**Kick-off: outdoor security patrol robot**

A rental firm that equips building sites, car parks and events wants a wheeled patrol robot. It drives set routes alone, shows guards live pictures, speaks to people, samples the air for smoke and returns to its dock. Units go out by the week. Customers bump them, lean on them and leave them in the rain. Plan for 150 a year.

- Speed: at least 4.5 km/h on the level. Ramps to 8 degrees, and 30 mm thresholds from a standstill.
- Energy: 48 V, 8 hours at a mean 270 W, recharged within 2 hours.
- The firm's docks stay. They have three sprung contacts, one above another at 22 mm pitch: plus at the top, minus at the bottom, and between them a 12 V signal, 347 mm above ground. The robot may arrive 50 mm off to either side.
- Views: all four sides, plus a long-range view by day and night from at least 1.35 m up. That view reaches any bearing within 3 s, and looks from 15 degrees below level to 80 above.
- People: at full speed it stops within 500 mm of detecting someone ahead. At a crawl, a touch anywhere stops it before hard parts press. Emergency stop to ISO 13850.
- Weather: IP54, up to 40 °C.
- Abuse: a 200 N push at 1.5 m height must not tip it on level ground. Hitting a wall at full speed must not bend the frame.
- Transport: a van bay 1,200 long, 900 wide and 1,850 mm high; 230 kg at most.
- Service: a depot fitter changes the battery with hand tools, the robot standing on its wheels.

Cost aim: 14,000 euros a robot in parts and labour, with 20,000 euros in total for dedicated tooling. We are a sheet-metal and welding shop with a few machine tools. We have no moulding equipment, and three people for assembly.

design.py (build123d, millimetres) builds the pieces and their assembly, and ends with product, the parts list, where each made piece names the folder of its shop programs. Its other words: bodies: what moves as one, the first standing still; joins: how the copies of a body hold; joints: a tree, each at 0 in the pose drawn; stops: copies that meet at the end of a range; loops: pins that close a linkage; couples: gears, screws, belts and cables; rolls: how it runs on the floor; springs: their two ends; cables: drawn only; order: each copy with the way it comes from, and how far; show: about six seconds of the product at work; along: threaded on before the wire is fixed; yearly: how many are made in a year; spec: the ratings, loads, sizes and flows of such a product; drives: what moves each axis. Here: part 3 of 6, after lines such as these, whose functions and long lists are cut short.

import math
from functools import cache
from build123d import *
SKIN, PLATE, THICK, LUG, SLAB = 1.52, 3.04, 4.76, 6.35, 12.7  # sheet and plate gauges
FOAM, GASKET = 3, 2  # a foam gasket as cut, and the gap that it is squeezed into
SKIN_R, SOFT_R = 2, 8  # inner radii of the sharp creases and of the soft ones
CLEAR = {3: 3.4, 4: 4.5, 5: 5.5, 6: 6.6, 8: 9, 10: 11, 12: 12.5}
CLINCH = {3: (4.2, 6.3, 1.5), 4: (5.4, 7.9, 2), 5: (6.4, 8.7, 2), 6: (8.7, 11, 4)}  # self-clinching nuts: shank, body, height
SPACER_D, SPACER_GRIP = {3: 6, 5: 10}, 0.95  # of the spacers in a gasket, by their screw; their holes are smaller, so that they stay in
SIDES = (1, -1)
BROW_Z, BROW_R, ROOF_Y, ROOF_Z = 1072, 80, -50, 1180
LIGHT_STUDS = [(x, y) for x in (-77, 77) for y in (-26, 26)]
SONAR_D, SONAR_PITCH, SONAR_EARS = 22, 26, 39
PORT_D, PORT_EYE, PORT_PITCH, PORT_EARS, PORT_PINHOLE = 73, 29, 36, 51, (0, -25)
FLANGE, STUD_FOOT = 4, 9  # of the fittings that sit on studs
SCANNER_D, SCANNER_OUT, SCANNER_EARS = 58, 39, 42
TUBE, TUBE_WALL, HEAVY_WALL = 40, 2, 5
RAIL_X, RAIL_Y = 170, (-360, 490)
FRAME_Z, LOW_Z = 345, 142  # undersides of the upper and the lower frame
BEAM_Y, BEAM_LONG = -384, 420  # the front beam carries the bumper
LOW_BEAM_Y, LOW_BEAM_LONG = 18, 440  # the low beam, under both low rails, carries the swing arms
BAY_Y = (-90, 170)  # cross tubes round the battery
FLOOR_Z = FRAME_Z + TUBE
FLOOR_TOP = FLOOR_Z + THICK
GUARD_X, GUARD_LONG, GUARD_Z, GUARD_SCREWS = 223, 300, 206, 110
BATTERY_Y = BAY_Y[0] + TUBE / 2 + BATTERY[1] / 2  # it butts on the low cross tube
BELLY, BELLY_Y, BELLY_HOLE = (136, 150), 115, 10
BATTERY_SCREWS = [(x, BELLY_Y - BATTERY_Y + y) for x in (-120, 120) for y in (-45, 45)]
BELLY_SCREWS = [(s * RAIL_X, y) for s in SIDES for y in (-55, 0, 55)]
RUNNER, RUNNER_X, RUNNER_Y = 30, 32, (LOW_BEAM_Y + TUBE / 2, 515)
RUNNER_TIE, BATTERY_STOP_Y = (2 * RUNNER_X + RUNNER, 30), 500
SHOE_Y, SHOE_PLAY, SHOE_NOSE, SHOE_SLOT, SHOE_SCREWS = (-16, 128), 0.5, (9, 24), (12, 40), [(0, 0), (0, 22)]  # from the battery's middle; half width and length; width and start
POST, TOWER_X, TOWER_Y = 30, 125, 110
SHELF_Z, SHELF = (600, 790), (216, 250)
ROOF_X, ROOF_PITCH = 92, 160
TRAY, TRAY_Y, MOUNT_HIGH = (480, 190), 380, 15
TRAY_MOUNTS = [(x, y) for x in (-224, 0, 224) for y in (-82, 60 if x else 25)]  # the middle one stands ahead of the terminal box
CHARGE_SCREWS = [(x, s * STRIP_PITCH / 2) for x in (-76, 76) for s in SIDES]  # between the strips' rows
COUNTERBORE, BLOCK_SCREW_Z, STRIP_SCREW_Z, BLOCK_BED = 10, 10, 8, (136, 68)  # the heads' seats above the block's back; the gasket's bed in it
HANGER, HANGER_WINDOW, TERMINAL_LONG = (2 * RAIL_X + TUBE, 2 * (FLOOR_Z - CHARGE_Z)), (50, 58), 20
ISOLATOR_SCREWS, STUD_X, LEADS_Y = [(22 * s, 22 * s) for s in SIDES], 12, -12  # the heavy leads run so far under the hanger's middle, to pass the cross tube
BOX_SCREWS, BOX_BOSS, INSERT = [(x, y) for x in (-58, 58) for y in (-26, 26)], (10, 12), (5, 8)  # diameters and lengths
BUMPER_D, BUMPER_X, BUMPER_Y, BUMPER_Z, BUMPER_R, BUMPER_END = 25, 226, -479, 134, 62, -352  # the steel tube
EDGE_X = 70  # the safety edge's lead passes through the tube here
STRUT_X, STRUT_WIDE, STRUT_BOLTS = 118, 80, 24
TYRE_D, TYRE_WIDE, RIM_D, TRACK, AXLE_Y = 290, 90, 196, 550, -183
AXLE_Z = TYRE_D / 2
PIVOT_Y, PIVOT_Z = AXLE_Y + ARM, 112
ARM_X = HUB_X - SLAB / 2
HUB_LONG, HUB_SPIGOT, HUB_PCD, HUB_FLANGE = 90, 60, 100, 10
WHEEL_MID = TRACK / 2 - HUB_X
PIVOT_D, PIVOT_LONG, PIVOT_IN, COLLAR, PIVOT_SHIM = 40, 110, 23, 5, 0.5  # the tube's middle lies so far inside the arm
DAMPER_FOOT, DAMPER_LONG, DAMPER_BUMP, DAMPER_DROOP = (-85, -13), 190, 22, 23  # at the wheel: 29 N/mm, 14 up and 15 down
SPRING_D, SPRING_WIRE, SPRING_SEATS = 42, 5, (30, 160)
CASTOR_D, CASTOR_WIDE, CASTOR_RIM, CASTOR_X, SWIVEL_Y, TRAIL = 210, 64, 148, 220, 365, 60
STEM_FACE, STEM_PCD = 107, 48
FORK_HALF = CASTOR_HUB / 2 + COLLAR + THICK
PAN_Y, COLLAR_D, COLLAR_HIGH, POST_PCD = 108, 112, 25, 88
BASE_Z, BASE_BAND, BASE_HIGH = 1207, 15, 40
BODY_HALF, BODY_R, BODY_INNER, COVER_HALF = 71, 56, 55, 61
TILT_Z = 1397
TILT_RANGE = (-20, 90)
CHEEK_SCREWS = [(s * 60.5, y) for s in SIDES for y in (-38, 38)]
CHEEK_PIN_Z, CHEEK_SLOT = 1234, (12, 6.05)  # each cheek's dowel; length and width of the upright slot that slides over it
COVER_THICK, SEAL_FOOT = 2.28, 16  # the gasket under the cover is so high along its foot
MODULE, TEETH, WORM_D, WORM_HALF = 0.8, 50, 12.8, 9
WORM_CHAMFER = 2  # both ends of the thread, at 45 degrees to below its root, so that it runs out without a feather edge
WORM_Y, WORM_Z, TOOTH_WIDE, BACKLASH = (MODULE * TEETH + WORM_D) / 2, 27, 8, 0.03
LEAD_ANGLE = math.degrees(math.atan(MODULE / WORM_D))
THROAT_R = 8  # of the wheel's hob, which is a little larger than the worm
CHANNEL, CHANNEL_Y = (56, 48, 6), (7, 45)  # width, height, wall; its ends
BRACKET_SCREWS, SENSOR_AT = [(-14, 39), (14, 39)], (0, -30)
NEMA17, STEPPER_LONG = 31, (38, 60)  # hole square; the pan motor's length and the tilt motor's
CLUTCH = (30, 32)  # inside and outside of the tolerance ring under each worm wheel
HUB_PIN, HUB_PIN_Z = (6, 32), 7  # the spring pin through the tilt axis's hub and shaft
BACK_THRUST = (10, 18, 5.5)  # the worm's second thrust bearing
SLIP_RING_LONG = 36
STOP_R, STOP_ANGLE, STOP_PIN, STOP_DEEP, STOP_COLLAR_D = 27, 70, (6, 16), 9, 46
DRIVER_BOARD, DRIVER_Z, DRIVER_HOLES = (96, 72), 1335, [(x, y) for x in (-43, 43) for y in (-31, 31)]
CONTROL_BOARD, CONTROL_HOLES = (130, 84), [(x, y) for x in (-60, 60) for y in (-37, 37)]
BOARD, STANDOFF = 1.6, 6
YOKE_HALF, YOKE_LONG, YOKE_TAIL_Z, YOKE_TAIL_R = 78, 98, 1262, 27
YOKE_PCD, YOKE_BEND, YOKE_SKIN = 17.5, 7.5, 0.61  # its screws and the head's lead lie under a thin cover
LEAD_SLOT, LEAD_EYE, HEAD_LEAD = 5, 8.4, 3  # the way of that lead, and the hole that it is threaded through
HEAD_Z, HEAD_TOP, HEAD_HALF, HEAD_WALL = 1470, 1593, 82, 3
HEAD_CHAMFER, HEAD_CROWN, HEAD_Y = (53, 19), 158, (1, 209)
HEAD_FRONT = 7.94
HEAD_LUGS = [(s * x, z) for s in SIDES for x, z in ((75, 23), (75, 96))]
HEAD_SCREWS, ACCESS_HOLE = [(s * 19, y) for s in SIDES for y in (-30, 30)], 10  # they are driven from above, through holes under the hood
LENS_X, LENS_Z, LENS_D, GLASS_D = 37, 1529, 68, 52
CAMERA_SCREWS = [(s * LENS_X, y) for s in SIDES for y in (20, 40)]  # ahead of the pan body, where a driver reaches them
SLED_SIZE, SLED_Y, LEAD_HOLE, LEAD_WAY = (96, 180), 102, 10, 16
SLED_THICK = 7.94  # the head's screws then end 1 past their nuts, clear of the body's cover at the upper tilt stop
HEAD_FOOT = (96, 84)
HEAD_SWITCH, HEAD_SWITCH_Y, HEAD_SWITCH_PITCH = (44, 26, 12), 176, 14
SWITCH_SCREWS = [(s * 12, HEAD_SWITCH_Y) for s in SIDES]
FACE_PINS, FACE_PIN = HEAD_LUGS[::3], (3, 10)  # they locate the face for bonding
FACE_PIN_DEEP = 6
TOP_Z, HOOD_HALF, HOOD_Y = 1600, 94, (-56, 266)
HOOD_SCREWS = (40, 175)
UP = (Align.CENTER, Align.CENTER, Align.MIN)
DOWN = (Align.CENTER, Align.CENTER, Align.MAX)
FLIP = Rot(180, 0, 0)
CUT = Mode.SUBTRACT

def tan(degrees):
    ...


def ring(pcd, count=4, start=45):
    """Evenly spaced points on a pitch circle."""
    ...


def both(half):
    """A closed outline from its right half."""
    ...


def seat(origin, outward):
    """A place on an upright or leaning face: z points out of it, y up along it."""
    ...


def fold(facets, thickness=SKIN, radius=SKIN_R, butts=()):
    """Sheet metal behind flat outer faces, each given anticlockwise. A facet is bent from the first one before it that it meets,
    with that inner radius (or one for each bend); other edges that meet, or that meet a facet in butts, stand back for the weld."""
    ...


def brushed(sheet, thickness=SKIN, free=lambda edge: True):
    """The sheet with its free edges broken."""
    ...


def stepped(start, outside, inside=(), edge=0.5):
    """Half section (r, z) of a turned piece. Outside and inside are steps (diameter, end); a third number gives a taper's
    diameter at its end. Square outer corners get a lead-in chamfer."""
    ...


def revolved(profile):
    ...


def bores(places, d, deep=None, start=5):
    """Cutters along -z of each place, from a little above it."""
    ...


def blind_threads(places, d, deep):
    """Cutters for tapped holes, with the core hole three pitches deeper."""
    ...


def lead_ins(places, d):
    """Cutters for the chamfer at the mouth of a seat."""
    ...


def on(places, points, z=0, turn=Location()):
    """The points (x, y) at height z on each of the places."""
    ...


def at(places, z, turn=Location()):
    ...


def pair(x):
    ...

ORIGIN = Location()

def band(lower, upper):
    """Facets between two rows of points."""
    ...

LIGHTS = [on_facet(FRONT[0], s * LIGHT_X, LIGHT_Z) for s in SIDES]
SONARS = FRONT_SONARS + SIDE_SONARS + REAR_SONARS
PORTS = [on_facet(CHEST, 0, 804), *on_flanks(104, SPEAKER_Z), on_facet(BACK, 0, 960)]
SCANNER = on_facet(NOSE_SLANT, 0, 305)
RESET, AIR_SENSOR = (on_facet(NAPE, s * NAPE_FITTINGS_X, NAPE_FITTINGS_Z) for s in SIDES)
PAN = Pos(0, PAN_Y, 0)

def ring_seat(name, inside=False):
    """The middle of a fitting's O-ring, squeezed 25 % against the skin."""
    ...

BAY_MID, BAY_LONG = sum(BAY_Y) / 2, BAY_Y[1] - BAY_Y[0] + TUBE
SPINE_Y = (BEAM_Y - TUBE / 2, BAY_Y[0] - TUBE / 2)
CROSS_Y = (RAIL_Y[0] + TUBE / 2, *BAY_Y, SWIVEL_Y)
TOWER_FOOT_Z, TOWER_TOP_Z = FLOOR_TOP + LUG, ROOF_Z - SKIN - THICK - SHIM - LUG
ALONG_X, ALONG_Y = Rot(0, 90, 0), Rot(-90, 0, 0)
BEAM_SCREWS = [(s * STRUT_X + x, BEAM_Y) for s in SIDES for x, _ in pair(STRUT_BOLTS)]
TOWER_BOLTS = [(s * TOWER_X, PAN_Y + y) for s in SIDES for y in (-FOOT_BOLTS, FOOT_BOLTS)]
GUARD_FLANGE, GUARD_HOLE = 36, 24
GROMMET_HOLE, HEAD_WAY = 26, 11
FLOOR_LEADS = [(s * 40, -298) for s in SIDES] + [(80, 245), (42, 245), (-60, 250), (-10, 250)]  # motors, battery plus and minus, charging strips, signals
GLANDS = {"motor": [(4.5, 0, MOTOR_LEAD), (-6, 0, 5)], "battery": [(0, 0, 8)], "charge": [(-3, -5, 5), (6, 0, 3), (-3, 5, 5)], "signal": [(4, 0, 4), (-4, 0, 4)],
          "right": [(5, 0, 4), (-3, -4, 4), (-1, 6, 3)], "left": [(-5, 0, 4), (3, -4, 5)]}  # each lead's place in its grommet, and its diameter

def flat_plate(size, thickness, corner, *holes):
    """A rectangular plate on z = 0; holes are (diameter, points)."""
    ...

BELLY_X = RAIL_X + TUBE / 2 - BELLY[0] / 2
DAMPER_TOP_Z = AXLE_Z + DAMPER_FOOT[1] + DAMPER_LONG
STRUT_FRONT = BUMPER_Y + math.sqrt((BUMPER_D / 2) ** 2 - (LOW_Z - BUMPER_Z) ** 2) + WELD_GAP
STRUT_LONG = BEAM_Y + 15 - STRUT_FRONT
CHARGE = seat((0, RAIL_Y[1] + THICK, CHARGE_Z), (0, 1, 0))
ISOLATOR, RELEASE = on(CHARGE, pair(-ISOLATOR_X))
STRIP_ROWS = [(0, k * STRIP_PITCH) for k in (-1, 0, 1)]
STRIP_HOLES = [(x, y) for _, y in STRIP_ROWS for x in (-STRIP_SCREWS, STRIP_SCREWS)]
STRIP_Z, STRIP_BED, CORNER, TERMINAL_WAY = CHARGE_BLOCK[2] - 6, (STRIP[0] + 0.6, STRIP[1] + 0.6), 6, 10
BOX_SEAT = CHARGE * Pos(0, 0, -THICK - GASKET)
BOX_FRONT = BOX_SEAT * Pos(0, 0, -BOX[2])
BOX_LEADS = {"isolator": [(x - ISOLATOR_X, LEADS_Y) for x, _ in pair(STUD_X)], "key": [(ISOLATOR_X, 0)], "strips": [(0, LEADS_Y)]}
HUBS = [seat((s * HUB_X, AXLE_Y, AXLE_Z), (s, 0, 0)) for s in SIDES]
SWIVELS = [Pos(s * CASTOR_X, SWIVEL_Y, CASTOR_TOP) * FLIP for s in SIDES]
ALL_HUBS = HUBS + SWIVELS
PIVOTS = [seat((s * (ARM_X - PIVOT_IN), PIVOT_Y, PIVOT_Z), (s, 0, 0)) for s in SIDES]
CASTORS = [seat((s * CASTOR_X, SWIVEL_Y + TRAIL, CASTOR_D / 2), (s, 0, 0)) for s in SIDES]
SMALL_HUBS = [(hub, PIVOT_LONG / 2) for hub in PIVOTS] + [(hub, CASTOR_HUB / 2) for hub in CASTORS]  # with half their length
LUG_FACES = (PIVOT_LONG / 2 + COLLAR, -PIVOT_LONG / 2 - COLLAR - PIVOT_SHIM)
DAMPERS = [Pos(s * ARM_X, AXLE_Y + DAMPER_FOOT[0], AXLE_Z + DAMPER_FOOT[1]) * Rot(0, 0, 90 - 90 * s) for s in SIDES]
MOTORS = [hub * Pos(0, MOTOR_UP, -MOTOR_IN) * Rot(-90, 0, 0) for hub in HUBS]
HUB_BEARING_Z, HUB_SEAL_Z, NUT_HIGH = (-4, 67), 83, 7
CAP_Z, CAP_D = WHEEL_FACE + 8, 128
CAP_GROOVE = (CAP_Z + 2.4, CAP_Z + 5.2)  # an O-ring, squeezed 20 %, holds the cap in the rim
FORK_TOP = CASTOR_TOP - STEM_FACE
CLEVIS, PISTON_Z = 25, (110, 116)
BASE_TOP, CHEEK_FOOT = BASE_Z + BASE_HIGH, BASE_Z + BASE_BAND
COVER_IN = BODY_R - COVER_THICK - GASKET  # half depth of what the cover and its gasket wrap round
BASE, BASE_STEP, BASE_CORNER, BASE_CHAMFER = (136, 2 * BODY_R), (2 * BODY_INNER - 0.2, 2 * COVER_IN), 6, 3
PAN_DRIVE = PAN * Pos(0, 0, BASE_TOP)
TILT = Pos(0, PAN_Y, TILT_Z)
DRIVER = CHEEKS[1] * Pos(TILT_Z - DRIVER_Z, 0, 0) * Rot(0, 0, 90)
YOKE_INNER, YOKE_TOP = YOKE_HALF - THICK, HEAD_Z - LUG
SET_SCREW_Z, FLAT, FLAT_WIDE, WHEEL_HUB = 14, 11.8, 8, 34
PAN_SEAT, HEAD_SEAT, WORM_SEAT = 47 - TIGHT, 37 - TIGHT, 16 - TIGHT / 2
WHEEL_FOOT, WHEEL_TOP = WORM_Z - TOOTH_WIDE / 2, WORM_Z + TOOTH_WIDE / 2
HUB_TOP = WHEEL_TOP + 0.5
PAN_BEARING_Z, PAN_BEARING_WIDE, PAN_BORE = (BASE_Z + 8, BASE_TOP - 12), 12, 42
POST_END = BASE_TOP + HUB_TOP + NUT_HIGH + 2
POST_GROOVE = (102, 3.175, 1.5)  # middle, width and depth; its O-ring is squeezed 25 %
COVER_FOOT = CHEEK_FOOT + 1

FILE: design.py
COVER_SCREWS = on([seat((0, s * BODY_R, COVER_FOOT + SEAL_FOOT / 2), (0, s, 0)) for s in SIDES], pair(40))  # flush, and painted over
BASE_PINS = [seat((s * BASE_STEP[0] / 2, 0, CHEEK_PIN_Z), (s, 0, 0)) for s in SIDES]
CHEEK_SLOT_AT = (TILT_Z - CHEEK_PIN_Z, 0)
STOP_PINS = [(-STOP_R * math.cos(math.radians(STOP_ANGLE)), s * STOP_R * math.sin(math.radians(STOP_ANGLE))) for s in SIDES]
STOP_HOLE = STOP_PIN[0] - 0.03  # reamed under size
FINGER_ANGLE = 180 + sum(TILT_RANGE) / 2
STOP_COLLAR_TURN, COLLAR_SCREW = Rot(0, 0, FINGER_ANGLE), 90 - FINGER_ANGLE

PAN_POST = stepped(ROOF_Z, [(COLLAR_D, ROOF_Z + COLLAR_HIGH), (30, PAN_BEARING_Z[0]), (25, BASE_TOP + HUB_TOP - 3),
                            (22.8, BASE_TOP + HUB_TOP), (25, POST_END)], [(30, ROOF_Z + 14), (13, POST_END)])
PAN_SPACER = stepped(PAN_BEARING_Z[0] + PAN_BEARING_WIDE, [(31, PAN_BEARING_Z[1])], [(25.2, PAN_BEARING_Z[1])], 0.3)
WORM_BORE, WORM_SCREW_Z, WORM_PHASE, WORM_END = 5.02, 17, 0.75, 21
CLUTCH_HUB = stepped(0, [(28.8, 1), (WHEEL_HUB, WHEEL_FOOT), (CLUTCH[0], HUB_TOP)], [(25.02, HUB_TOP)], 0.3)  # H7, on a shaft of h6
WORM_WALL = CHANNEL[2] - CHANNEL[0] / 2  # the bracket's far wall
WORM_COLLAR = WORM_WALL + BACK_THRUST[2]
WORM_TIP = WORM_D + 2 * MODULE
WORM_NECK = WORM_TIP - 2 * WORM_CHAMFER
WORM_BLANK = stepped(-27, [(5, WORM_WALL + 0.6), (BACK_THRUST[0], WORM_COLLAR), (13, WORM_COLLAR + 2), (WORM_NECK, -WORM_HALF), (WORM_NECK, WORM_CHAMFER - WORM_HALF, WORM_TIP),
                           (WORM_TIP, WORM_HALF - WORM_CHAMFER), (WORM_TIP, WORM_HALF, WORM_NECK), (WORM_NECK, WORM_HALF + 4), (13, WORM_END)], [(0, 2), (WORM_BORE, WORM_END)], 0.3)
TILT_SHAFT = stepped(-YOKE_INNER, [(25, YOKE_INNER)], [(10, -15), (0, YOKE_INNER)])
STOP_COLLAR = stepped(0, [(28.8, 1), (STOP_COLLAR_D, 20)], [(25, 20)], 0.3)
WINDOW_RING = stepped(-HEAD_FRONT, [(LENS_D - 0.4, 0)], [(GLASS_D + 0.2, -3), (GLASS_D - 4, -2), (GLASS_D - 4, 0, GLASS_D + 8)], 0.3)


def radial(z, r, angle=-90):
    """A place on a round part's side, looking out."""
    return Rot(0, 0, angle) * seat((r, 0, z), (1, 0, 0))


@cache
def make_pan_post():
    """The bright collar, and the fixed hollow spindle that the body turns on."""
    with BuildPart() as part:
        add(revolved(PAN_POST))
        add(blind_threads(on(ORIGIN, ring(POST_PCD), ROOF_Z, FLIP), 6, 14) + blind_threads(on(ORIGIN, pair(19), ROOF_Z, FLIP), 3, 8), mode=CUT)
        middle, wide, deep = POST_GROOVE
        add(revolved(stepped(ROOF_Z, [(middle + wide, ROOF_Z + deep)], [(middle - wide, ROOF_Z + deep)], 0)), mode=CUT)
        with Locations(radial(BASE_TOP + SET_SCREW_Z, FLAT)):
            Box(12, FLAT_WIDE, 2, align=UP, mode=CUT)
    return part.part


@cache
def make_pan_spacer():
    return revolved(PAN_SPACER)


@cache
def make_pan_base():
    with BuildPart() as part:
        with BuildSketch(Plane.XY.offset(BASE_Z)):
            RectangleRounded(*BASE, BASE_CORNER)
        extrude(amount=BASE_BAND)
        chamfer(part.edges().group_by(Axis.Z)[0], BASE_CHAMFER)
        with BuildSketch(Plane.XY.offset(CHEEK_FOOT)):
            RectangleRounded(*BASE_STEP, 2)
        extrude(amount=BASE_HIGH - BASE_BAND)
        add(revolved(stepped(BASE_Z, [(PAN_SEAT, PAN_BEARING_Z[0] + PAN_BEARING_WIDE), (PAN_BORE, PAN_BEARING_Z[1]), (PAN_SEAT, BASE_TOP)], edge=0)), mode=CUT)
        screws = on(ORIGIN, CHEEK_SCREWS, BASE_Z + 5, FLIP)
        add(bores(screws, CLEAR[4], BASE_BAND - 5) + bores(screws, 8, 0.001, 6), mode=CUT)
        add(blind_threads(on(ORIGIN, BRACKET_SCREWS, BASE_TOP), 4, 10) + blind_threads(on(ORIGIN, [SENSOR_AT], BASE_TOP), 3, 8), mode=CUT)
        add(blind_threads(at(COVER_SCREWS, COVER_IN - BODY_R), 3, 9) + bores(BASE_PINS, STOP_HOLE, STOP_DEEP, 0.01), mode=CUT)
        add(lead_ins([Pos(0, 0, BASE_TOP), Pos(0, 0, BASE_Z) * FLIP], PAN_SEAT), mode=CUT)
    return part.part


CHEEK_THICK, CHEEK_DROP, CHEEK_POCKET = BODY_HALF - BODY_INNER, TILT_Z - CHEEK_FOOT, (46, 98, 12)
CHEEK_EDGE, CHEEK_POCKET_R = 5, 3.5


def round_top(r):
    """A cheek's outline."""
    with BuildSketch() as sketch:
        Circle(r)
        Rectangle(CHEEK_DROP, 2 * r, align=(Align.MIN, Align.CENTER))
    return sketch.sketch


@cache
def make_cheek():
    """Both sides of the pan body are this piece, so it has the holes of both. The two bearings come into line on the base:
    the foot sets the height and stands the cheek upright, and a dowel in the slot sets it fore and aft."""
    with BuildPart() as part:
        extrude(Pos(0, 0, -CHEEK_THICK) * round_top(BODY_R), BODY_HALF - COVER_HALF)
        fillet(part.edges().group_by(Axis.Z)[0], CHEEK_EDGE)
        extrude(round_top(COVER_IN), BODY_INNER - COVER_HALF)
        with BuildSketch(Pos(TILT_Z - BASE_TOP - WORM_Z, 0)):  # room for the pan motor's end
            RectangleRounded(*CHEEK_POCKET[:2], CHEEK_POCKET_R)
        extrude(amount=-CHEEK_POCKET[2], mode=CUT)
        with BuildSketch(Pos(*CHEEK_SLOT_AT)):
            SlotOverall(*CHEEK_SLOT)
        extrude(amount=-STOP_DEEP, mode=CUT)
        add(revolved(stepped(-CHEEK_THICK, [(37, 5 - CHEEK_THICK), (34, -7), (HEAD_SEAT, 0)], edge=0)), mode=CUT)
        add(lead_ins([ORIGIN], HEAD_SEAT) + lead_ins([Pos(0, 0, -CHEEK_THICK) * FLIP], 37), mode=CUT)
        add(blind_threads(on(ORIGIN, BRACKET_SCREWS), 4, 9) + bores(on(ORIGIN, STOP_PINS), STOP_HOLE, STOP_DEEP), mode=CUT)
        add(blind_threads(on(ORIGIN, [SENSOR_AT, *[(TILT_Z - DRIVER_Z + y, x) for x, y in DRIVER_HOLES]]), 3, 8), mode=CUT)
        add(blind_threads([seat((CHEEK_DROP, y, BODY_INNER - x), (1, 0, 0)) for x, y in CHEEK_SCREWS[:2]], 4, 12), mode=CUT)
    return part.part


def wrap(outer, thickness):
    """A U over the pan body, between the cheeks."""
    with BuildPart() as part:
        for r, mode in ((outer, Mode.ADD), (outer - thickness, CUT)):
            with BuildSketch(Plane.YZ):
                with Locations((0, TILT_Z)):
                    Circle(r)
                    Rectangle(2 * r, TILT_Z - COVER_FOOT, align=(Align.CENTER, Align.MAX))
            extrude(amount=COVER_HALF - 0.2, both=True, mode=mode)
    return part.part


@cache
def make_body_cover():
    with BuildPart() as part:
        add(wrap(BODY_R, COVER_THICK))
        add(countersunk(COVER_SCREWS, 3), mode=CUT)
    return part.part


@cache
def make_cover_gasket():
    """A closed frame inside the cover: on both cheeks' rebates, and across the base at front and back."""
    with BuildPart() as part:
        add(wrap(BODY_R - COVER_THICK, FOAM))
        with Locations((0, 0, COVER_FOOT + SEAL_FOOT)):
            Box(2 * BODY_INNER, 4 * BODY_R, 2 * CHEEK_DROP, align=UP, mode=CUT)
        add(bores(COVER_SCREWS, SPACER_GRIP * SPACER_D[3], 8), mode=CUT)
    return part.part


@cache
def make_worm_bracket():
    """A length of channel: the motor on one wall, the worm's bearing in the other. It slides on its screws to set the backlash."""
    wide, high, wall = CHANNEL
    motor = Pos(wide / 2, WORM_Y, WORM_Z) * ALONG_X
    with BuildPart() as part:
        with BuildSketch(Plane.XZ.offset(-CHANNEL_Y[0])):
            Rectangle(wide, high, align=(Align.CENTER, Align.MIN))
            with Locations((0, wall)):
                Rectangle(wide - 2 * wall, high, align=(Align.CENTER, Align.MIN), mode=CUT)
        extrude(amount=CHANNEL_Y[0] - CHANNEL_Y[1])
        add(bores([Pos(0, 0, wall)], WHEEL_HUB + 3) + bores(on(ORIGIN, BRACKET_SCREWS, wall), CLEAR[4]), mode=CUT)
        add(bores([motor], 22, wall + 1) + bores([motor], WORM_SEAT, wide - 1) + bores([motor], 13, wide + 1), mode=CUT)  # NEMA 17 pilot; 625 seat
        add(lead_ins([motor], 22) + lead_ins(at(motor, wall - wide), WORM_SEAT), mode=CUT)
        add(bores(on(motor, ring(NEMA17 * math.sqrt(2))), CLEAR[3], wide + 1), mode=CUT)  # the far holes pass the key
    return part.part


@cache
def make_worm():
    """Single start, right hand. It lies between two thrust bearings, which take the 600 N of a slipping clutch either way; its journal floats in the 625."""
    lead, root, tip = math.pi * MODULE, WORM_D / 2 - 1.25 * MODULE, WORM_D / 2 + MODULE + 0.2
    half = lambda r: lead / 4 + (r - WORM_D / 2) * tan(20)
    with BuildPart() as turn:
        with BuildLine() as path:
            Helix(lead, lead, WORM_D / 2)
        with BuildSketch(Plane.XZ):
            Polygon((root, -half(root)), (tip, -half(tip)), (tip, half(tip)), (root, half(root)), align=None)
        sweep(path=path.wire(), is_frenet=True)
    with BuildPart() as part:
        add(revolved(WORM_BLANK))
        for k in range(-6, 4):
            add(Pos(0, 0, (k + WORM_PHASE) * lead) * turn.part, mode=CUT)
        add(bores([radial(WORM_SCREW_Z, 6.5, 90)], 3, 5, 1), mode=CUT)
    return part.part


def wheel_section(z):
    """The worm wheel's teeth so far from its middle plane, where the throat has moved them outward and the lead has turned them."""
    pitch, base = MODULE * TEETH / 2, MODULE * TEETH / 2 * math.cos(math.radians(20))
    shift, turn = THROAT_R - math.sqrt(THROAT_R ** 2 - z ** 2), z * tan(LEAD_ANGLE) / pitch
    involute = lambda r: math.sqrt((r / base) ** 2 - 1) - math.acos(base / r)
    half = lambda r: (math.pi * MODULE / 2 + 2 * shift * tan(20) - BACKLASH) / (2 * pitch) + involute(pitch) - involute(r)
    root, tip = pitch - 1.25 * MODULE + shift, pitch + MODULE + shift / 2
    flank = lambda k, s: [(r * math.cos(a), r * math.sin(a)) for r in (root, (root + tip) / 2, tip) for a in [2 * math.pi * k / TEETH + s * half(r) + turn]]
    with BuildSketch(Plane.XY.offset(WORM_Z + z)) as teeth:
        with BuildLine():
            for k in range(TEETH):
                ThreePointArc(*flank(k, -1))
                Line(flank(k, -1)[2], flank(k, 1)[2])
                ThreePointArc(*flank(k, 1))
                Line(flank(k, 1)[0], flank(k + 1, -1)[0])
        make_face()
    return teeth.sketch


@cache
def make_worm_wheel():
    """Throated, so that it meets the worm along a line: 190 MPa under the head's weight, 260 at the rated torque, 350 when the clutch slips."""
    sections = [wheel_section(k * TOOTH_WIDE / 2) for k in (-1, 0, 1)]
    with BuildPart() as part:
        loft(sections)
        add(bores([Pos(0, 0, WHEEL_TOP)], CLUTCH[1], TOOTH_WIDE + 1), mode=CUT)
    return part.part


@cache
def make_clutch_hub():
    """The worm wheel sits on it on a tolerance ring, which slips at 12 N m when the head is forced: the teeth are spared.
    On the pan post a lock nut clamps it, and on the tilt shaft a cross pin carries its torque; the set screw takes up the play, and is the home mark."""
    with BuildPart() as part:
        add(revolved(CLUTCH_HUB))
        add(bores([radial(SET_SCREW_Z, WHEEL_HUB / 2)], 4, 6, 1) + bores([radial(HUB_PIN_Z, WHEEL_HUB / 2, 0)], HUB_PIN[0], WHEEL_HUB + 1), mode=CUT)
    return part.part


@cache
def make_tolerance_ring():
    return washer(CLUTCH[0] - 0.06, CLUTCH[1] + 0.06, TOOTH_WIDE)

@cache
def stepper(long):
    """NEMA 17; its face is z = 0."""
    with BuildPart() as part:
        Box(42, 42, long, align=UP)
        chamfer(part.edges().filter_by(Axis.Z), 4)
        Cylinder(21.96 / 2, 2, align=DOWN)
        add(bores(on(ORIGIN, ring(NEMA17 * math.sqrt(2)), 0, FLIP), 3, 4.5, 1) + bores([Pos(0, 0, 8)], 5.1, 11, 0), mode=CUT)
        add(revolved(stepped(8, [(22.4, long - 8)], edge=0)), mode=CUT)
        with Locations((0, -21, 20)):  # socket
            Box(16, 10, 8)
    return part.part


@cache
def stepper_rotor(long):
    with BuildPart() as part:
        add(revolved(stepped(-24, [(5, 8.1), (22, long - 8.1)], edge=0.3)))
        with Locations((0, 3, -24)):  # flat
            Box(6, 2, 16, align=UP, mode=CUT)
    return part.part


@cache
def make_home_sensor():
    """Reflective optical switch; it sees the set screw in the clutch hub, so it finds home again after a slip."""
    with BuildPart() as part:
        with Locations((0, 2.5, 0)):
            Box(10, 15, 2, align=UP)
        with Locations((0, 7.5, 0)):
            Box(10, 5, SET_SCREW_Z + 3, align=UP)
        add(bores([ORIGIN], CLEAR[3]), mode=CUT)
    return part.part


@cache
def make_slip_ring():
    with BuildPart() as part:
        add(revolved(stepped(-SLIP_RING_LONG, [(22, -2.4), (45, 0), (8, 9)])))
        add(bores(on(ORIGIN, pair(19)), CLEAR[3]), mode=CUT)
    return part.part


TILT_SHAFT_SEAT = TILT * Rot(0, 90, 0)  # z along the tilt axis, x down
LEAD_IN_Z, SHAFT_PLUG_X = -26, -65


@cache
def make_tilt_shaft():
    with BuildPart() as part:
        add(revolved(TILT_SHAFT))
        for s in SIDES:  # flats for the wheel's and the collar's set screws
            with Locations(radial(s * (BODY_INNER - SET_SCREW_Z), FLAT, 90)):
                Box(12, FLAT_WIDE, 2, align=UP, mode=CUT)
        add(blind_threads(on(ORIGIN, ring(YOKE_PCD, 3, 0), YOKE_INNER) + on(ORIGIN, ring(YOKE_PCD, 3, 0), -YOKE_INNER, FLIP), 4, 9), mode=CUT)
        add(bores([radial(LEAD_IN_Z, 12.5, 0)], 9, 12.5, 1), mode=CUT)  # the head's lead passes here
        add(bores([radial(BODY_INNER - HUB_PIN_Z, 12.5, 0)], HUB_PIN[0], 26), mode=CUT)
    return part.part


@cache
def make_stop_collar():
    with BuildPart() as part:
        add(revolved(STOP_COLLAR))
        add(bores([radial(SET_SCREW_Z, STOP_COLLAR_D / 2, COLLAR_SCREW)], 6, 12, 1) + bores([radial(5, STOP_COLLAR_D / 2, 0)], STOP_HOLE, STOP_PIN[1] / 2, 1), mode=CUT)
    return part.part


@cache
def make_lead_seal():
    """A slit rubber seal round the head's lead, in the tilt shaft and in the head's floor; drawn as it is before its hole squeezes it."""
    return revolved(stepped(0, [(1.16 * LEAD_HOLE, 10)], [(HEAD_LEAD + 0.1, 10)], 1))


@cache
def make_access_plug():
    """Drawn as it is before its hole squeezes it"""
    return revolved(stepped(-7, [(1.12 * ACCESS_HOLE, 0), (ACCESS_HOLE + 4, 1.5)], edge=0.6))


YOKE_ENDS = [seat((s * YOKE_HALF, 0, TILT_Z), (s, 0, 0)) for s in SIDES]
YOKE_SCREWS = on(YOKE_ENDS, ring(YOKE_PCD, 3, -90))


def countersunk(places, d):
    """Cutters for ISO 10642 heads."""
    return [p * revolved([(0, 0.01), (1.12 * d, 0.01), (1.12 * d, 0), (CLEAR[d] / 2, CLEAR[d] / 2 - 1.12 * d), (CLEAR[d] / 2, -6), (0, -6)]) for p in places]


def yoke_side(out, inner_x, thickness, radius):
    """One side of the yoke's outline, so far outside its face, and bent over at the top as far in as inner_x."""
    half, tip, top = YOKE_LONG / 2, YOKE_TAIL_Z - YOKE_TAIL_R, YOKE_TOP + out
    arm = [(YOKE_HALF + out, y, z) for y, z in ((-half, top), (-half, YOKE_TOP - 14), (-YOKE_TAIL_R - 2, TILT_Z - 60), (-YOKE_TAIL_R, tip),
                                                (YOKE_TAIL_R, tip), (YOKE_TAIL_R + 2, TILT_Z - 60), (half, YOKE_TOP - 14), (half, top))]
    with BuildPart() as part:
        fold([[arm[0], arm[-1], (inner_x, half, top), (inner_x, -half, top)], arm], thickness, radius)
        fillet(part.edges().filter_by(Axis.X).group_by(Axis.Z)[0], YOKE_TAIL_R - 1)
    return part.part


@cache
def make_yoke_arm():
    """It goes on from the side, over the head's lead, which is then bedded in its slot, 4 clear of the cheek.
    Two meet under the head; a U this deep would close on the brake's punch"""
    with BuildPart() as part:
        add(yoke_side(0, 0.5, THICK, YOKE_BEND))
        add(countersunk(YOKE_SCREWS, 4) + bores(on(ORIGIN, HEAD_SCREWS, YOKE_TOP), CLINCH[5][0]) + bores(YOKE_ENDS[:1], LEAD_EYE, THICK + 1), mode=CUT)
        with Locations((0, 0, TILT_Z)):
            Box(2 * YOKE_HALF + 2, LEAD_SLOT, HEAD_Z - TILT_Z, align=UP, mode=CUT)
    return part.part


@cache
def make_yoke_cover():
    """The yoke's smooth outside, on tape; it shuts the lead's slot and hides the screws."""
    return yoke_side(YOKE_SKIN + 0.05, HEAD_FOOT[0] / 2 + 0.5, YOKE_SKIN, YOKE_BEND + THICK + 0.05)


@cache
def make_head_foot():
    return flat_plate(HEAD_FOOT, LUG, 6, (CLEAR[5], HEAD_SCREWS), (LEAD_WAY, [(0, 0)]))


# ---------------------------------------------------------------- camera head: z = 0 is the housing's front end, y up from its underside
HEAD = seat((0, HEAD_Y[0], HEAD_Z), (0, -1, 0))
HEAD_LONG, HEAD_HIGH = HEAD_Y[1] - HEAD_Y[0], HEAD_TOP - HEAD_Z
LENSES = on(HEAD, [(s * LENS_X, LENS_Z - HEAD_Z) for s in SIDES])
SLED, HEAD_END = Pos(0, HEAD_Y[0] + SLED_Y, HEAD_Z + HEAD_WALL), -HEAD_LONG - GASKET
SLED_SCREWS = [(x, PAN_Y - HEAD_Y[0] + y) for x, y in HEAD_SCREWS]


def head_section():
    eave = HEAD_HIGH - HEAD_CROWN + math.sqrt(HEAD_CROWN ** 2 - HEAD_HALF ** 2)
    with BuildSketch() as sketch:
        with BuildLine():
            Polyline(*both([(HEAD_HALF, eave), (HEAD_HALF, HEAD_CHAMFER[1]), (HEAD_CHAMFER[0], 0)]))
            ThreePointArc((-HEAD_HALF, eave), (0, HEAD_HIGH), (HEAD_HALF, eave))
        make_face()
        fillet(sketch.vertices(), 4)
    return sketch.sketch


@cache
def head_profile():
    with BuildSketch() as sketch:
        add(head_section())
        offset(head_section(), -HEAD_WALL, mode=CUT)
        with Locations(HEAD_LUGS):  # screw lugs
            Circle(5.2)
        with Locations((0, HEAD_HIGH - 4.5)):  # rib for the hood's screws
            RectangleRounded(12, 7, 1.5)
    return sketch.sketch


@cache
def make_head_housing():
    under = Rot(90, 0, 0)
    with BuildPart() as part:
        extrude(head_profile(), -HEAD_LONG)
        add(blind_threads(on(ORIGIN, HEAD_LUGS, -HEAD_LONG, FLIP), 3, 9), mode=CUT)
        add(bores([Pos(x, 0, -y) * under for x, y in SLED_SCREWS], CLEAR[5], 4) + bores([Pos(0, 0, HEAD_Y[0] - PAN_Y) * under], LEAD_HOLE, 4), mode=CUT)
        add(countersunk([Pos(x, 0, -y) * under for x, y in CAMERA_SCREWS + SWITCH_SCREWS], 3), mode=CUT)
        add(bores(on(ORIGIN, FACE_PINS), FACE_PIN[0] - 0.03, FACE_PIN_DEEP), mode=CUT)
        add(bores([Pos(0, HEAD_HIGH, -y) * ALONG_Y for y in HOOD_SCREWS], 4, 9), mode=CUT)
        add(bores([Pos(x, HEAD_HIGH, -y) * ALONG_Y for x, y in SLED_SCREWS], ACCESS_HOLE, 9), mode=CUT)
    return part.part


@cache
def make_head_face():
    with BuildPart() as part:
        extrude(head_section(), HEAD_FRONT)
        add(bores(on(ORIGIN, [(s * LENS_X, LENS_Z - HEAD_Z) for s in SIDES], HEAD_FRONT), LENS_D), mode=CUT)
        add(bores(on(ORIGIN, FACE_PINS, 0, FLIP), FACE_PIN[0] + 0.1, FACE_PIN[1] - FACE_PIN_DEEP + 0.5), mode=CUT)
    return part.part


def back_plate(thickness, hole):
    with BuildPart() as part:
        extrude(head_section(), thickness)
        add(bores(on(ORIGIN, HEAD_LUGS, thickness), hole), mode=CUT)
    return part.part


@cache
def make_head_back():
    """The cameras come out this way"""
    return back_plate(PLATE, CLEAR[3])


@cache
def make_head_gasket():
    return back_plate(FOAM, SPACER_GRIP * SPACER_D[3])


@cache
def make_window_ring():
    return revolved(WINDOW_RING)


@cache
def make_window_glass():
    return revolved(stepped(-6, [(GLASS_D, -3)], edge=0.3))


@cache
def make_camera_sled():
    """Lies on the housing's floor; the head's four screws clamp both to the yoke, and the cameras stand on it."""
    holes = (CLEAR[5], SLED_SCREWS), (CLEAR[3], CAMERA_SCREWS + SWITCH_SCREWS), (LEAD_WAY, [(0, PAN_Y - HEAD_Y[0])])
    return flat_plate(SLED_SIZE, SLED_THICK, 4, *[(d, [(x, y - SLED_Y) for x, y in points]) for d, points in holes])


CAMERA_TOE, CAMERA_BACK, CAMERA_DROP = 12, 104, LENS_Z - HEAD_Z - HEAD_WALL - SLED_THICK


def camera_block(body, barrel):
    """On its foot; z = 0 is the back of the head's face, on the lens's axis."""
    with BuildPart() as part:
        with Locations((0, 0, -30)):
            Box(*body, CAMERA_BACK - 30, align=DOWN)
        fillet(part.edges().filter_by(Axis.Z), 4)
        add(revolved([(0, -30), (barrel / 2, -30), (barrel / 2, -1), (barrel / 2 - 3, -1), (barrel / 2 - 8, -6), (barrel / 4, -6), (barrel / 6, -3), (0, -2)]))
        with Locations((0, -CAMERA_DROP, -CAMERA_TOE)):
            Box(16, CAMERA_DROP - 10, CAMERA_BACK - CAMERA_TOE, align=(Align.CENTER, Align.MIN, Align.MAX))
        add(bores([Pos(0, -CAMERA_DROP, -y) * Rot(90, 0, 0) for _, y in CAMERA_SCREWS[:2]], 3, 8, 1), mode=CUT)
    return part.part


@cache
def make_zoom_camera():
    return camera_block((50, 58), 50)


@cache
def make_night_camera():
    return camera_block((48, 48), 50)


HEAD_SOCKETS = [(k * HEAD_SWITCH_PITCH, 0) for k in (-1, 0, 1)]


@cache
def make_head_switch():
    """Joins both cameras to the one Ethernet link and the 12 V that come up the yoke"""
    with BuildPart() as part:
        Box(*HEAD_SWITCH, align=UP)
        with Locations(on(ORIGIN, HEAD_SOCKETS, HEAD_SWITCH[2])):
            Box(11, 6, 5, align=UP)
        add(bores(on(ORIGIN, [(x, 0) for x, _ in SWITCH_SCREWS], 0, FLIP), 3, 8, 1), mode=CUT)
    return part.part


HOOD_R = HEAD_CROWN + TOP_Z - HEAD_TOP
HOOD_GAP = TOP_Z - SKIN - HEAD_TOP


@cache
def hood_sheet():
    """A rolled crown with a flared lip along each side."""
    slope, knee = 27, HOOD_HALF - 13
    ridge = TOP_Z + HOOD_R / math.cos(math.radians(slope)) - HOOD_R
    edge = [(HOOD_HALF, ridge - knee * tan(slope) - 1.5), (knee, ridge - knee * tan(slope)), (0, ridge)]
    with BuildPart() as part:
        fold(band(*[[(x, y, z) for x, z in both(edge)] for y in HOOD_Y[::-1]]), radius=(SKIN_R, HOOD_R - SKIN, SKIN_R))
        fillet([e for e in part.edges() if e.length < 2 * SKIN and abs(e.center().X) > HOOD_HALF - 1], 4)  # the corners are at eye height
        add(bores([Pos(0, HEAD_Y[0] + y, TOP_Z) for y in HOOD_SCREWS], CLEAR[4]), mode=CUT)
    return part.part


@cache
def make_hood():
    return brushed(hood_sheet())


@cache
def make_hood_spacer():
    return revolved(stepped(0, [(8, HOOD_GAP - 0.05)], [(4.3, HOOD_GAP - 0.05)], 0))


# ================================================================ bought electrical units
DECKS = {"floor": Pos(0, 0, FLOOR_TOP), "tray": Pos(0, TRAY_Y, FLOOR_TOP + MOUNT_HIGH + THICK),
         "lower shelf": Pos(0, PAN_Y, SHELF_Z[0] + THICK), "upper shelf": Pos(0, PAN_Y, SHELF_Z[1] + THICK)}
CONTROL_Y = 50
CONTROL = DECKS["lower shelf"] * Pos(0, CONTROL_Y, 0)
UNIT_EAR, UNIT_FOOT, SOCKET = 8, 4, (13, 14, 8)
UNITS = {  # what it stands on, where, size, sockets along its top, cooling fins
    "Servo drive": ("floor", (0, -175), (190, 110, 50), 10, 7),
    "Main fuse": ("floor", (210, 215), (60, 30, 34), 2, 0),
    "Drive contactor": ("floor", (-190, -240), (66, 46, 60), 3, 0),
    "Power block": ("floor", (0, 60), (160, 44, 30), 9, 0),
    "Fuse block": ("floor", (0, 170), (160, 44, 30), 9, 0),
    "Charge contactor": ("floor", (-220, 200), (80, 46, 60), 5, 0),
    "Converter 24 V": ("floor", (-205, 20), (80, 70, 34), 4, 4),
    "Converter 12 V": ("floor", (-205, 110), (80, 70, 34), 2, 4),
    "Safety relay": ("floor", (222, 130), (112, 70, 70), 14, 0),
    "Slope switch": ("floor", (222, 30), (50, 40, 26), 1, 0),
    "Brake release": ("floor", (195, -230), (104, 60, 60), 4, 0),
    "Navigation computer": ("tray", (-108, 10), (170, 130, 58), 5, 9),
    "Video recorder": ("tray", (108, 10), (170, 130, 58), 3, 9),
    "Router": ("lower shelf", (0, -55), (110, 76, 28), 4, 0),
    "Network switch": ("upper shelf", (0, 80), (176, 76, 30), 11, 0),
    "Amplifier": ("upper shelf", (0, -10), (110, 50, 34), 5, 3)}


def unit_seat(name):
    return DECKS[UNITS[name][0]] * Pos(*UNITS[name][1])


def unit_ears(name):
    """Two screws for a small unit, four for a large one."""
    long, wide, _ = UNITS[name][2]
    return [(s * (long / 2 + UNIT_EAR), y) for s in SIDES for y in ((0,) if wide < 100 else (14 - wide / 2, wide / 2 - 14))]


def unit_holes(deck):
    return [(spot[0] + x, spot[1] + y) for name, (where, spot, *_) in UNITS.items() if where == deck for x, y in unit_ears(name)]


def unit_sockets(name):
    (long, wide, _), count = UNITS[name][2:4]
    row = min(count, long // 15)
    return [((k % row - (row - 1) / 2) * long / row, 11 - wide / 2 + 40 * (k // row)) for k in range(count)]


def unit(name):
    (long, wide, high), _, fins = UNITS[name][2:]
    with BuildPart() as part:
        add(flat_plate((long + 4 * UNIT_EAR, wide), UNIT_FOOT, 3, (CLEAR[4], unit_ears(name))))
        Box(long, wide - 2, high, align=UP)
        with Locations(on(ORIGIN, unit_sockets(name), high)):
            Box(*SOCKET, align=UP)
        if fins:
            with Locations((0, 11, high)):
                with GridLocations(0, (wide - 30) / fins, 1, fins):
                    Box(long - 4, 2, 10, align=UP)
    return part.part


# ================================================================ standard parts
CAP_HEAD = {3: 5.5, 4: 7, 5: 8.5, 6: 10, 8: 13, 10: 16, 12: 18}
HEX_KEY = {3: 2.5, 4: 3, 5: 4, 6: 5, 8: 6, 10: 8, 12: 10}


def socketed(profile, key, top, deep):
    with BuildPart() as part:
        add(revolved(profile))
        with BuildSketch(Plane.XY.offset(top)):
            RegularPolygon(key / 2, 6, major_radius=False)
        extrude(amount=-deep, mode=CUT)
    return part.part


def shank(d, long):
    return [(0, -long), (0.4 * d, -long), (d / 2, 0.1 * d - long)]


@cache
def cap_screw(d, long):
    r = CAP_HEAD[d] / 2
    return socketed([*shank(d, long), (d / 2, 0), (r, 0), (r, 0.9 * d), (r - 0.1 * d, d), (0, d)], HEX_KEY[d], d, 0.55 * d)


@cache
def button_screw(d, long):
    r, high = 0.95 * d if d < 6 else 0.875 * d, 0.55 * d
    return socketed([*shank(d, long), (d / 2, 0), (r, 0), (r, 0.15 * high), (0.8 * r, 0.62 * high), (0.45 * r, high), (0, high)], 0.62 * d, high, 0.6 * high)


@cache
def countersunk_screw(d, long):
    return socketed([*shank(d, long), (d / 2, -0.62 * d), (1.12 * d, 0), (0, 0)], 0.62 * d, 0, 0.4 * d)


@cache
def set_screw(d, long):
    return socketed([*shank(d, long), (d / 2, 0), (0, 0)], d / 2, 0, 0.35 * long)


@cache
def shoulder_screw():
    return socketed(stepped(-CLEVIS - 13, [(8, -CLEVIS), (9.97, 0), (16, 7)]), 5, 7, 4)


@cache
def tapping_screw(long):
    return revolved([(0, -long), (0.3, -long), (1.45, 2.3 - long), (1.45, 0), (2.75, 0), (2.75, 1.4), (1.8, 2.4), (0, 2.4)])


@cache
def hex_nut(d, flats, high, flange=0):
    with BuildPart() as part:
        with BuildSketch():
            RegularPolygon(flats / 2, 6, major_radius=False)
        extrude(amount=high)
        if flange:
            Cylinder(flange / 2, 1, align=UP)
        Cylinder(d / 2, 3 * high, mode=CUT)
    return part.part


@cache
def nylon_nut(d, flats):
    with BuildPart() as part:
        add(hex_nut(d, flats, 0.9 * d))
        add(revolved(stepped(0.9 * d, [(0.94 * flats, 1.2 * d, 0.8 * flats)], [(d, 1.2 * d)], 0)))
    return part.part


@cache
def clinch_nut(d):
    neck, body, high = CLINCH[d]
    return revolved(stepped(-0.9, [(neck, 0), (body, high)], [(d, high)], 0))


@cache
def heat_insert(d, long):
    return revolved(stepped(-long, [(d + 1, 0)], [(d, 0)], 0))


@cache
def weld_stud(d, long, foot):
    return revolved(stepped(-0.02, [(foot, 1), (d, long)], edge=0))


@cache
def dowel(d, long):
    return revolved(stepped(0, [(d, long)], edge=0.4))


@cache
def spring_pin(d, long):
    """About its middle, as it sits in its hole; its slot faces -y."""
    with BuildPart() as part:
        add(revolved(stepped(-long / 2, [(d, long / 2)], [(0.6 * d, long / 2)], 0.4)))
        Box(0.12 * d, d, long, align=(Align.CENTER, Align.MAX, Align.CENTER), mode=CUT)
    return part.part


@cache
def washer(bore, outside, thick):
    return revolved(stepped(0, [(outside, thick)], [(bore, thick)], 0))


@cache
def o_ring(bore, cord):
    with BuildPart() as part:
        Torus((bore + cord) / 2, cord / 2)
    return part.part


@cache
def board_standoff():
    with BuildPart() as part:
        add(hex_nut(3, 5.5, STANDOFF))
        add(revolved(stepped(-6, [(3, 1)], edge=0.3)))
    return part.part


@cache
def grommet(leads, panel=THICK):
    """Its membrane is pierced for each lead and seals round it."""
    with BuildPart() as part:
        add(revolved(stepped(-3, [(GROMMET_HOLE - 1, 0, GROMMET_HOLE + 2.4), (GROMMET_HOLE, panel), (GROMMET_HOLE + 6, panel + 3)], [(0, 0), (GROMMET_HOLE - 5, panel + 3)], 1)))
        for x, y, d in GLANDS[leads]:
            add(bores([Pos(x, y)], d + 0.1), mode=CUT)
    return part.part


# ================================================================ where every copy stands; right-hand copies come first
SIDEWAYS = Plane.YZ.location
STUDDED = [(LIGHTS, LIGHT_STUDS, FLANGE), (SONARS, pair(SONAR_EARS), FLANGE), ([SCANNER], pair(SCANNER_EARS), FLANGE),
           (PORTS, pair(PORT_EARS), FLANGE + 2)]  # seats, studs on each, what they clamp
PLACES = {
    # frame
    "Main rail": [Pos(s * RAIL_X, sum(RAIL_Y) / 2, FRAME_Z + TUBE / 2) * ALONG_Y for s in SIDES],
    "Cross tube": on(ORIGIN, [(0, y) for y in CROSS_Y], FRAME_Z + TUBE / 2, ALONG_X) + [Pos(0, BAY_Y[0], LOW_Z + TUBE / 2) * ALONG_X],
    "Frame post": on(ORIGIN, [(0, CROSS_Y[0]), *[(s * RAIL_X, y) for s in SIDES for y in BAY_Y]], (LOW_Z + TUBE + FRAME_Z) / 2),
    "Low rail": on(ORIGIN, [(s * RAIL_X, BAY_MID) for s in SIDES], LOW_Z + TUBE / 2, ALONG_Y),
    "Spine": [Pos(0, sum(SPINE_Y) / 2, LOW_Z + TUBE / 2) * ALONG_Y],
    "Front beam": [Pos(0, BEAM_Y, LOW_Z - TUBE / 2) * ALONG_X],
    "Low beam": [Pos(0, LOW_BEAM_Y, LOW_Z - TUBE / 2) * ALONG_X],
    "Runner": on(ORIGIN, [(s * RUNNER_X, sum(RUNNER_Y) / 2) for s in SIDES], LOW_Z - RUNNER / 2, ALONG_Y),
    "Runner tie": [Pos(0, BATTERY_STOP_Y, LOW_Z - RUNNER - LUG)],
    "Pivot lug": [Pos(s * (ARM_X - PIVOT_IN + x + t * LUG / 2), PIVOT_Y, PIVOT_Z) * SIDEWAYS for s in SIDES for x, t in zip(LUG_FACES, SIDES)],
    "Damper lug": [Pos(s * ARM_X, AXLE_Y + DAMPER_FOOT[0], DAMPER_TOP_Z) * SIDEWAYS for s in SIDES],
    "Castor plate": at(SWIVELS, -SLAB),
    "Charge hanger": [CHARGE],
    "Floor": [Pos(0, 0, FLOOR_Z)],
    "Motor grommet": [Pos(*hole, FLOOR_Z) * Rot(0, 0, a) for hole, a in zip(FLOOR_LEADS, (0, 180))],
    "Battery grommet": on(ORIGIN, FLOOR_LEADS[2:4], FLOOR_Z),
    "Charge grommet": on(ORIGIN, FLOOR_LEADS[4:5], FLOOR_Z),
    "Signal grommet": on(ORIGIN, FLOOR_LEADS[5:], FLOOR_Z),
    "Wheel guard": [Pos(s * GUARD_X, AXLE_Y, 0) * Rot(0, 0, 90 - 90 * s) for s in SIDES],
    "Guard screw": on(ORIGIN, [(s * (GUARD_X + GUARD_HOLE), AXLE_Y + y) for s in SIDES for y in (-GUARD_SCREWS, GUARD_SCREWS)], FLOOR_Z - SKIN, FLIP),
    "Bumper": [Pos(0, 0, BUMPER_Z)],
    "Bumper strut": on(ORIGIN, [(s * STRUT_X, STRUT_FRONT + STRUT_LONG / 2) for s in SIDES], LOW_Z),
    "Bumper plug": [Pos(s * BUMPER_X, BUMPER_END, BUMPER_Z) * ALONG_Y for s in SIDES],
    "Lead sleeve": [seat((EDGE_X, BUMPER_Y - BUMPER_D / 2 + 0.1, BUMPER_Z), (0, -1, 0))],
    "Safety edge": [Pos(0, 0, BUMPER_Z)],
    "Bumper screw": on(ORIGIN, BEAM_SCREWS, LOW_Z - HEAVY_WALL, FLIP),
    # hubs, arms and castors
    "Hub housing": ALL_HUBS,
    "Hub bearing inner": [hub * Pos(0, 0, z) for hub in ALL_HUBS for z in HUB_BEARING_Z],
    "Hub bearing outer": [hub * Pos(0, 0, z) for hub in ALL_HUBS for z in HUB_BEARING_Z],
    "Hub spacer": ALL_HUBS,
    "Hub seal": at(ALL_HUBS, HUB_SEAL_Z),
    "Lock nut": at(ALL_HUBS, HUB_BEARING_Z[0], FLIP) + [PAN_DRIVE * Pos(0, 0, HUB_TOP)],
    "Axle": HUBS,
    "Key": HUBS,
    "Castor stem": SWIVELS,
    "Swivel cap": at(SWIVELS, 8 - SLAB, FLIP),
    "Swing arm": [Pos(s * ARM_X, AXLE_Y, AXLE_Z) * SIDEWAYS for s in SIDES],
    "Pivot tube": PIVOTS,
    "Small bearing inner": [hub * Pos(0, 0, z) for hub, half in SMALL_HUBS for z in (half - 8, -half)],
    "Small bearing outer": [hub * Pos(0, 0, z) for hub, half in SMALL_HUBS for z in (half - 8, -half)],
    "Pivot spacer": PIVOTS,
    "Castor spacer": CASTORS,
    "Pivot collar": [hub * turn * Pos(0, 0, half) for hub, half in SMALL_HUBS for turn in (ORIGIN, FLIP)],
    "Pivot shim": at(PIVOTS, LUG_FACES[1]),
    "Pivot bolt": at(PIVOTS, LUG_FACES[0] + LUG),
    "Castor bolt": at(CASTORS, -FORK_HALF, FLIP),
    "Pivot nut": at(PIVOTS, LUG_FACES[1] - LUG, FLIP) + at(CASTORS, FORK_HALF),
    "Hub screw": on(HUBS, ring(HUB_PCD), HUB_FLANGE),
    "Swivel screw": on(SWIVELS, ring(HUB_PCD), HUB_FLANGE),
    "Gearbox case": HUBS,
    "Gearbox output": HUBS,
    "Gearbox input": MOTORS,
    "Motor stator": MOTORS,
    "Motor rotor": MOTORS,
    "Motor brake": MOTORS,
    "Motor encoder": MOTORS,
    "Motor screw": on(MOTORS, ring(70), 8),
    "Damper rod": DAMPERS,
    "Damper cylinder": DAMPERS,
    "Damper spring": at(DAMPERS, SPRING_SEATS[0]),
    "Damper bush": [d * Pos(0, 0, z) * ALONG_X for d in DAMPERS for z in (0, DAMPER_LONG)],
    "Damper pin": [d * Pos(CLEVIS / 2, 0, z) * ALONG_X for d in DAMPERS for z in (0, DAMPER_LONG)],
    "Damper nut": [d * Pos(-CLEVIS / 2, 0, z) * Rot(0, -90, 0) for d in DAMPERS for z in (0, DAMPER_LONG)],
    "Drive rim": at(HUBS, WHEEL_MID),
    "Drive tyre": at(HUBS, WHEEL_MID),
    "Wheel screw": on(HUBS, ring(HUB_PCD), CAP_Z),
    "Hub cap": HUBS,
    "Cap ring": at(HUBS, sum(CAP_GROOVE) / 2),
    "Fork top": on(ORIGIN, [(s * CASTOR_X, SWIVEL_Y) for s in SIDES], FORK_TOP - THICK),
    "Fork leg": [Pos(s * CASTOR_X + FORK_HALF - THICK / 2, SWIVEL_Y, 0) * SIDEWAYS for s in SIDES],
    "Fork leg left": [Pos(s * CASTOR_X - FORK_HALF + THICK / 2, SWIVEL_Y, 0) * SIDEWAYS for s in SIDES],
    "Fork screw": on(SWIVELS, ring(STEM_PCD), STEM_FACE + THICK),
    "Castor rim": CASTORS,
    "Castor tyre": CASTORS,
    # battery, charging and electrics
    "Belly plate": [Pos(s * BELLY_X, BELLY_Y, LOW_Z - PLATE) * Rot(0, 0, 90 - 90 * s) for s in SIDES],
    "Battery": [Pos(0, BATTERY_Y, LOW_Z)],
    "Battery shoe": [Pos(0, BATTERY_Y, LOW_Z - SLAB)],
    "Shoe screw": on(Pos(0, BATTERY_Y), SHOE_SCREWS, LOW_Z - SLAB, FLIP),
    "Battery stop screw": [Pos(0, BATTERY_STOP_Y, LOW_Z - RUNNER - LUG) * FLIP],
    "Battery screw": on(Pos(0, BATTERY_Y), BATTERY_SCREWS, LOW_Z - PLATE, FLIP),
    "Belly screw": on(Pos(0, BELLY_Y), BELLY_SCREWS, LOW_Z - PLATE, FLIP),
    "Charge block": [CHARGE],
    "Block gasket": [CHARGE],
    "Charge strip": on(CHARGE, STRIP_ROWS, STRIP_Z),
    "Strip screw": on(CHARGE, STRIP_HOLES, STRIP_SCREW_Z, FLIP),
    "Terminal post": on(CHARGE, STRIP_ROWS, STRIP_Z, FLIP),
    "Terminal screw": on(CHARGE, STRIP_ROWS, STRIP_Z - TERMINAL_LONG, FLIP),
    "Isolator": [ISOLATOR],
    "Isolator ring": at(ISOLATOR, ring_seat("isolator")),
    "Isolator screw": on(ISOLATOR, ISOLATOR_SCREWS, FLANGE),
    "Release switch": [RELEASE],
    "Block screw": on(CHARGE, CHARGE_SCREWS, BLOCK_SCREW_Z),
    "Terminal box": [BOX_SEAT],
    "Box gasket": [BOX_SEAT],
    "Box insert": on(BOX_SEAT, BOX_SCREWS, GASKET),
    "Box screw": on(CHARGE, BOX_SCREWS),
    "Isolator grommet": on(BOX_FRONT, BOX_LEADS["isolator"]),
    "Release grommet": on(BOX_FRONT, BOX_LEADS["key"]),
    "Strip grommet": on(BOX_FRONT, BOX_LEADS["strips"]),
    "Tower shim": on(PAN, pair(ROOF_X), TOWER_TOP_Z + LUG),
    "Tower foot": on(ORIGIN, [(s * TOWER_X, PAN_Y) for s in SIDES], FLOOR_TOP),
    "Tower post": on(PAN, [(s * TOWER_X, y) for s in SIDES for y in (-TOWER_Y, TOWER_Y)], (TOWER_FOOT_Z + TOWER_TOP_Z) / 2),
    "Tower tie": [PAN * Pos(0, y, z - POST / 2) * ALONG_X for z in SHELF_Z for y in (-TOWER_Y, TOWER_Y)],
    "Lower shelf": [PAN * Pos(0, 0, SHELF_Z[0])],
    "Upper shelf": [PAN * Pos(0, 0, SHELF_Z[1])],
    "Tower top": [PAN * Pos(0, 0, TOWER_TOP_Z)],
    "Tower bolt": on(ORIGIN, TOWER_BOLTS, TOWER_FOOT_Z),
    "Tower nut": on(ORIGIN, TOWER_BOLTS, FLOOR_Z, FLIP),
    "Tray mount": on(Pos(0, TRAY_Y), TRAY_MOUNTS, FLOOR_TOP),
    "Tray": [DECKS["tray"] * Pos(0, 0, -THICK)],
    "Tray screw": on(DECKS["tray"], TRAY_MOUNTS),
    "Servo drive": [unit_seat("Servo drive")],
    "Main fuse": [unit_seat("Main fuse")],
    "Drive contactor": [unit_seat("Drive contactor")],
    "Power block": [unit_seat("Power block")],
    "Fuse block": [unit_seat("Fuse block")],
    "Charge contactor": [unit_seat("Charge contactor")],
    "Converter 24 V": [unit_seat("Converter 24 V")],
    "Converter 12 V": [unit_seat("Converter 12 V")],
    "Safety relay": [unit_seat("Safety relay")],
    "Slope switch": [unit_seat("Slope switch")],
    "Brake release": [unit_seat("Brake release")],
    "Navigation computer": [unit_seat("Navigation computer")],
    "Video recorder": [unit_seat("Video recorder")],
    "Network switch": [unit_seat("Network switch")],
    "Router": [unit_seat("Router")],
    "Amplifier": [unit_seat("Amplifier")],
    "Air sensor": [AIR_SENSOR],

    "Unit screw": [p for deck in ("floor", "lower shelf", "upper shelf") for p in on(DECKS[deck], unit_holes(deck), UNIT_FOOT)],
    "Computer screw": on(DECKS["tray"], unit_holes("tray"), UNIT_FOOT),
    "Control board": [CONTROL * Pos(0, 0, STANDOFF)],
    "Standoff": on([CONTROL], CONTROL_HOLES) + on([DRIVER], DRIVER_HOLES),
    "Board screw": on([CONTROL], CONTROL_HOLES, STANDOFF + BOARD) + on([DRIVER], DRIVER_HOLES, STANDOFF + BOARD),
    # lower shell
    "Front panel": [ORIGIN],
    "Side panel right": [ORIGIN],
    "Side panel left": [ORIGIN],
    "Shoulder right": [ORIGIN],
    "Shoulder left": [ORIGIN],
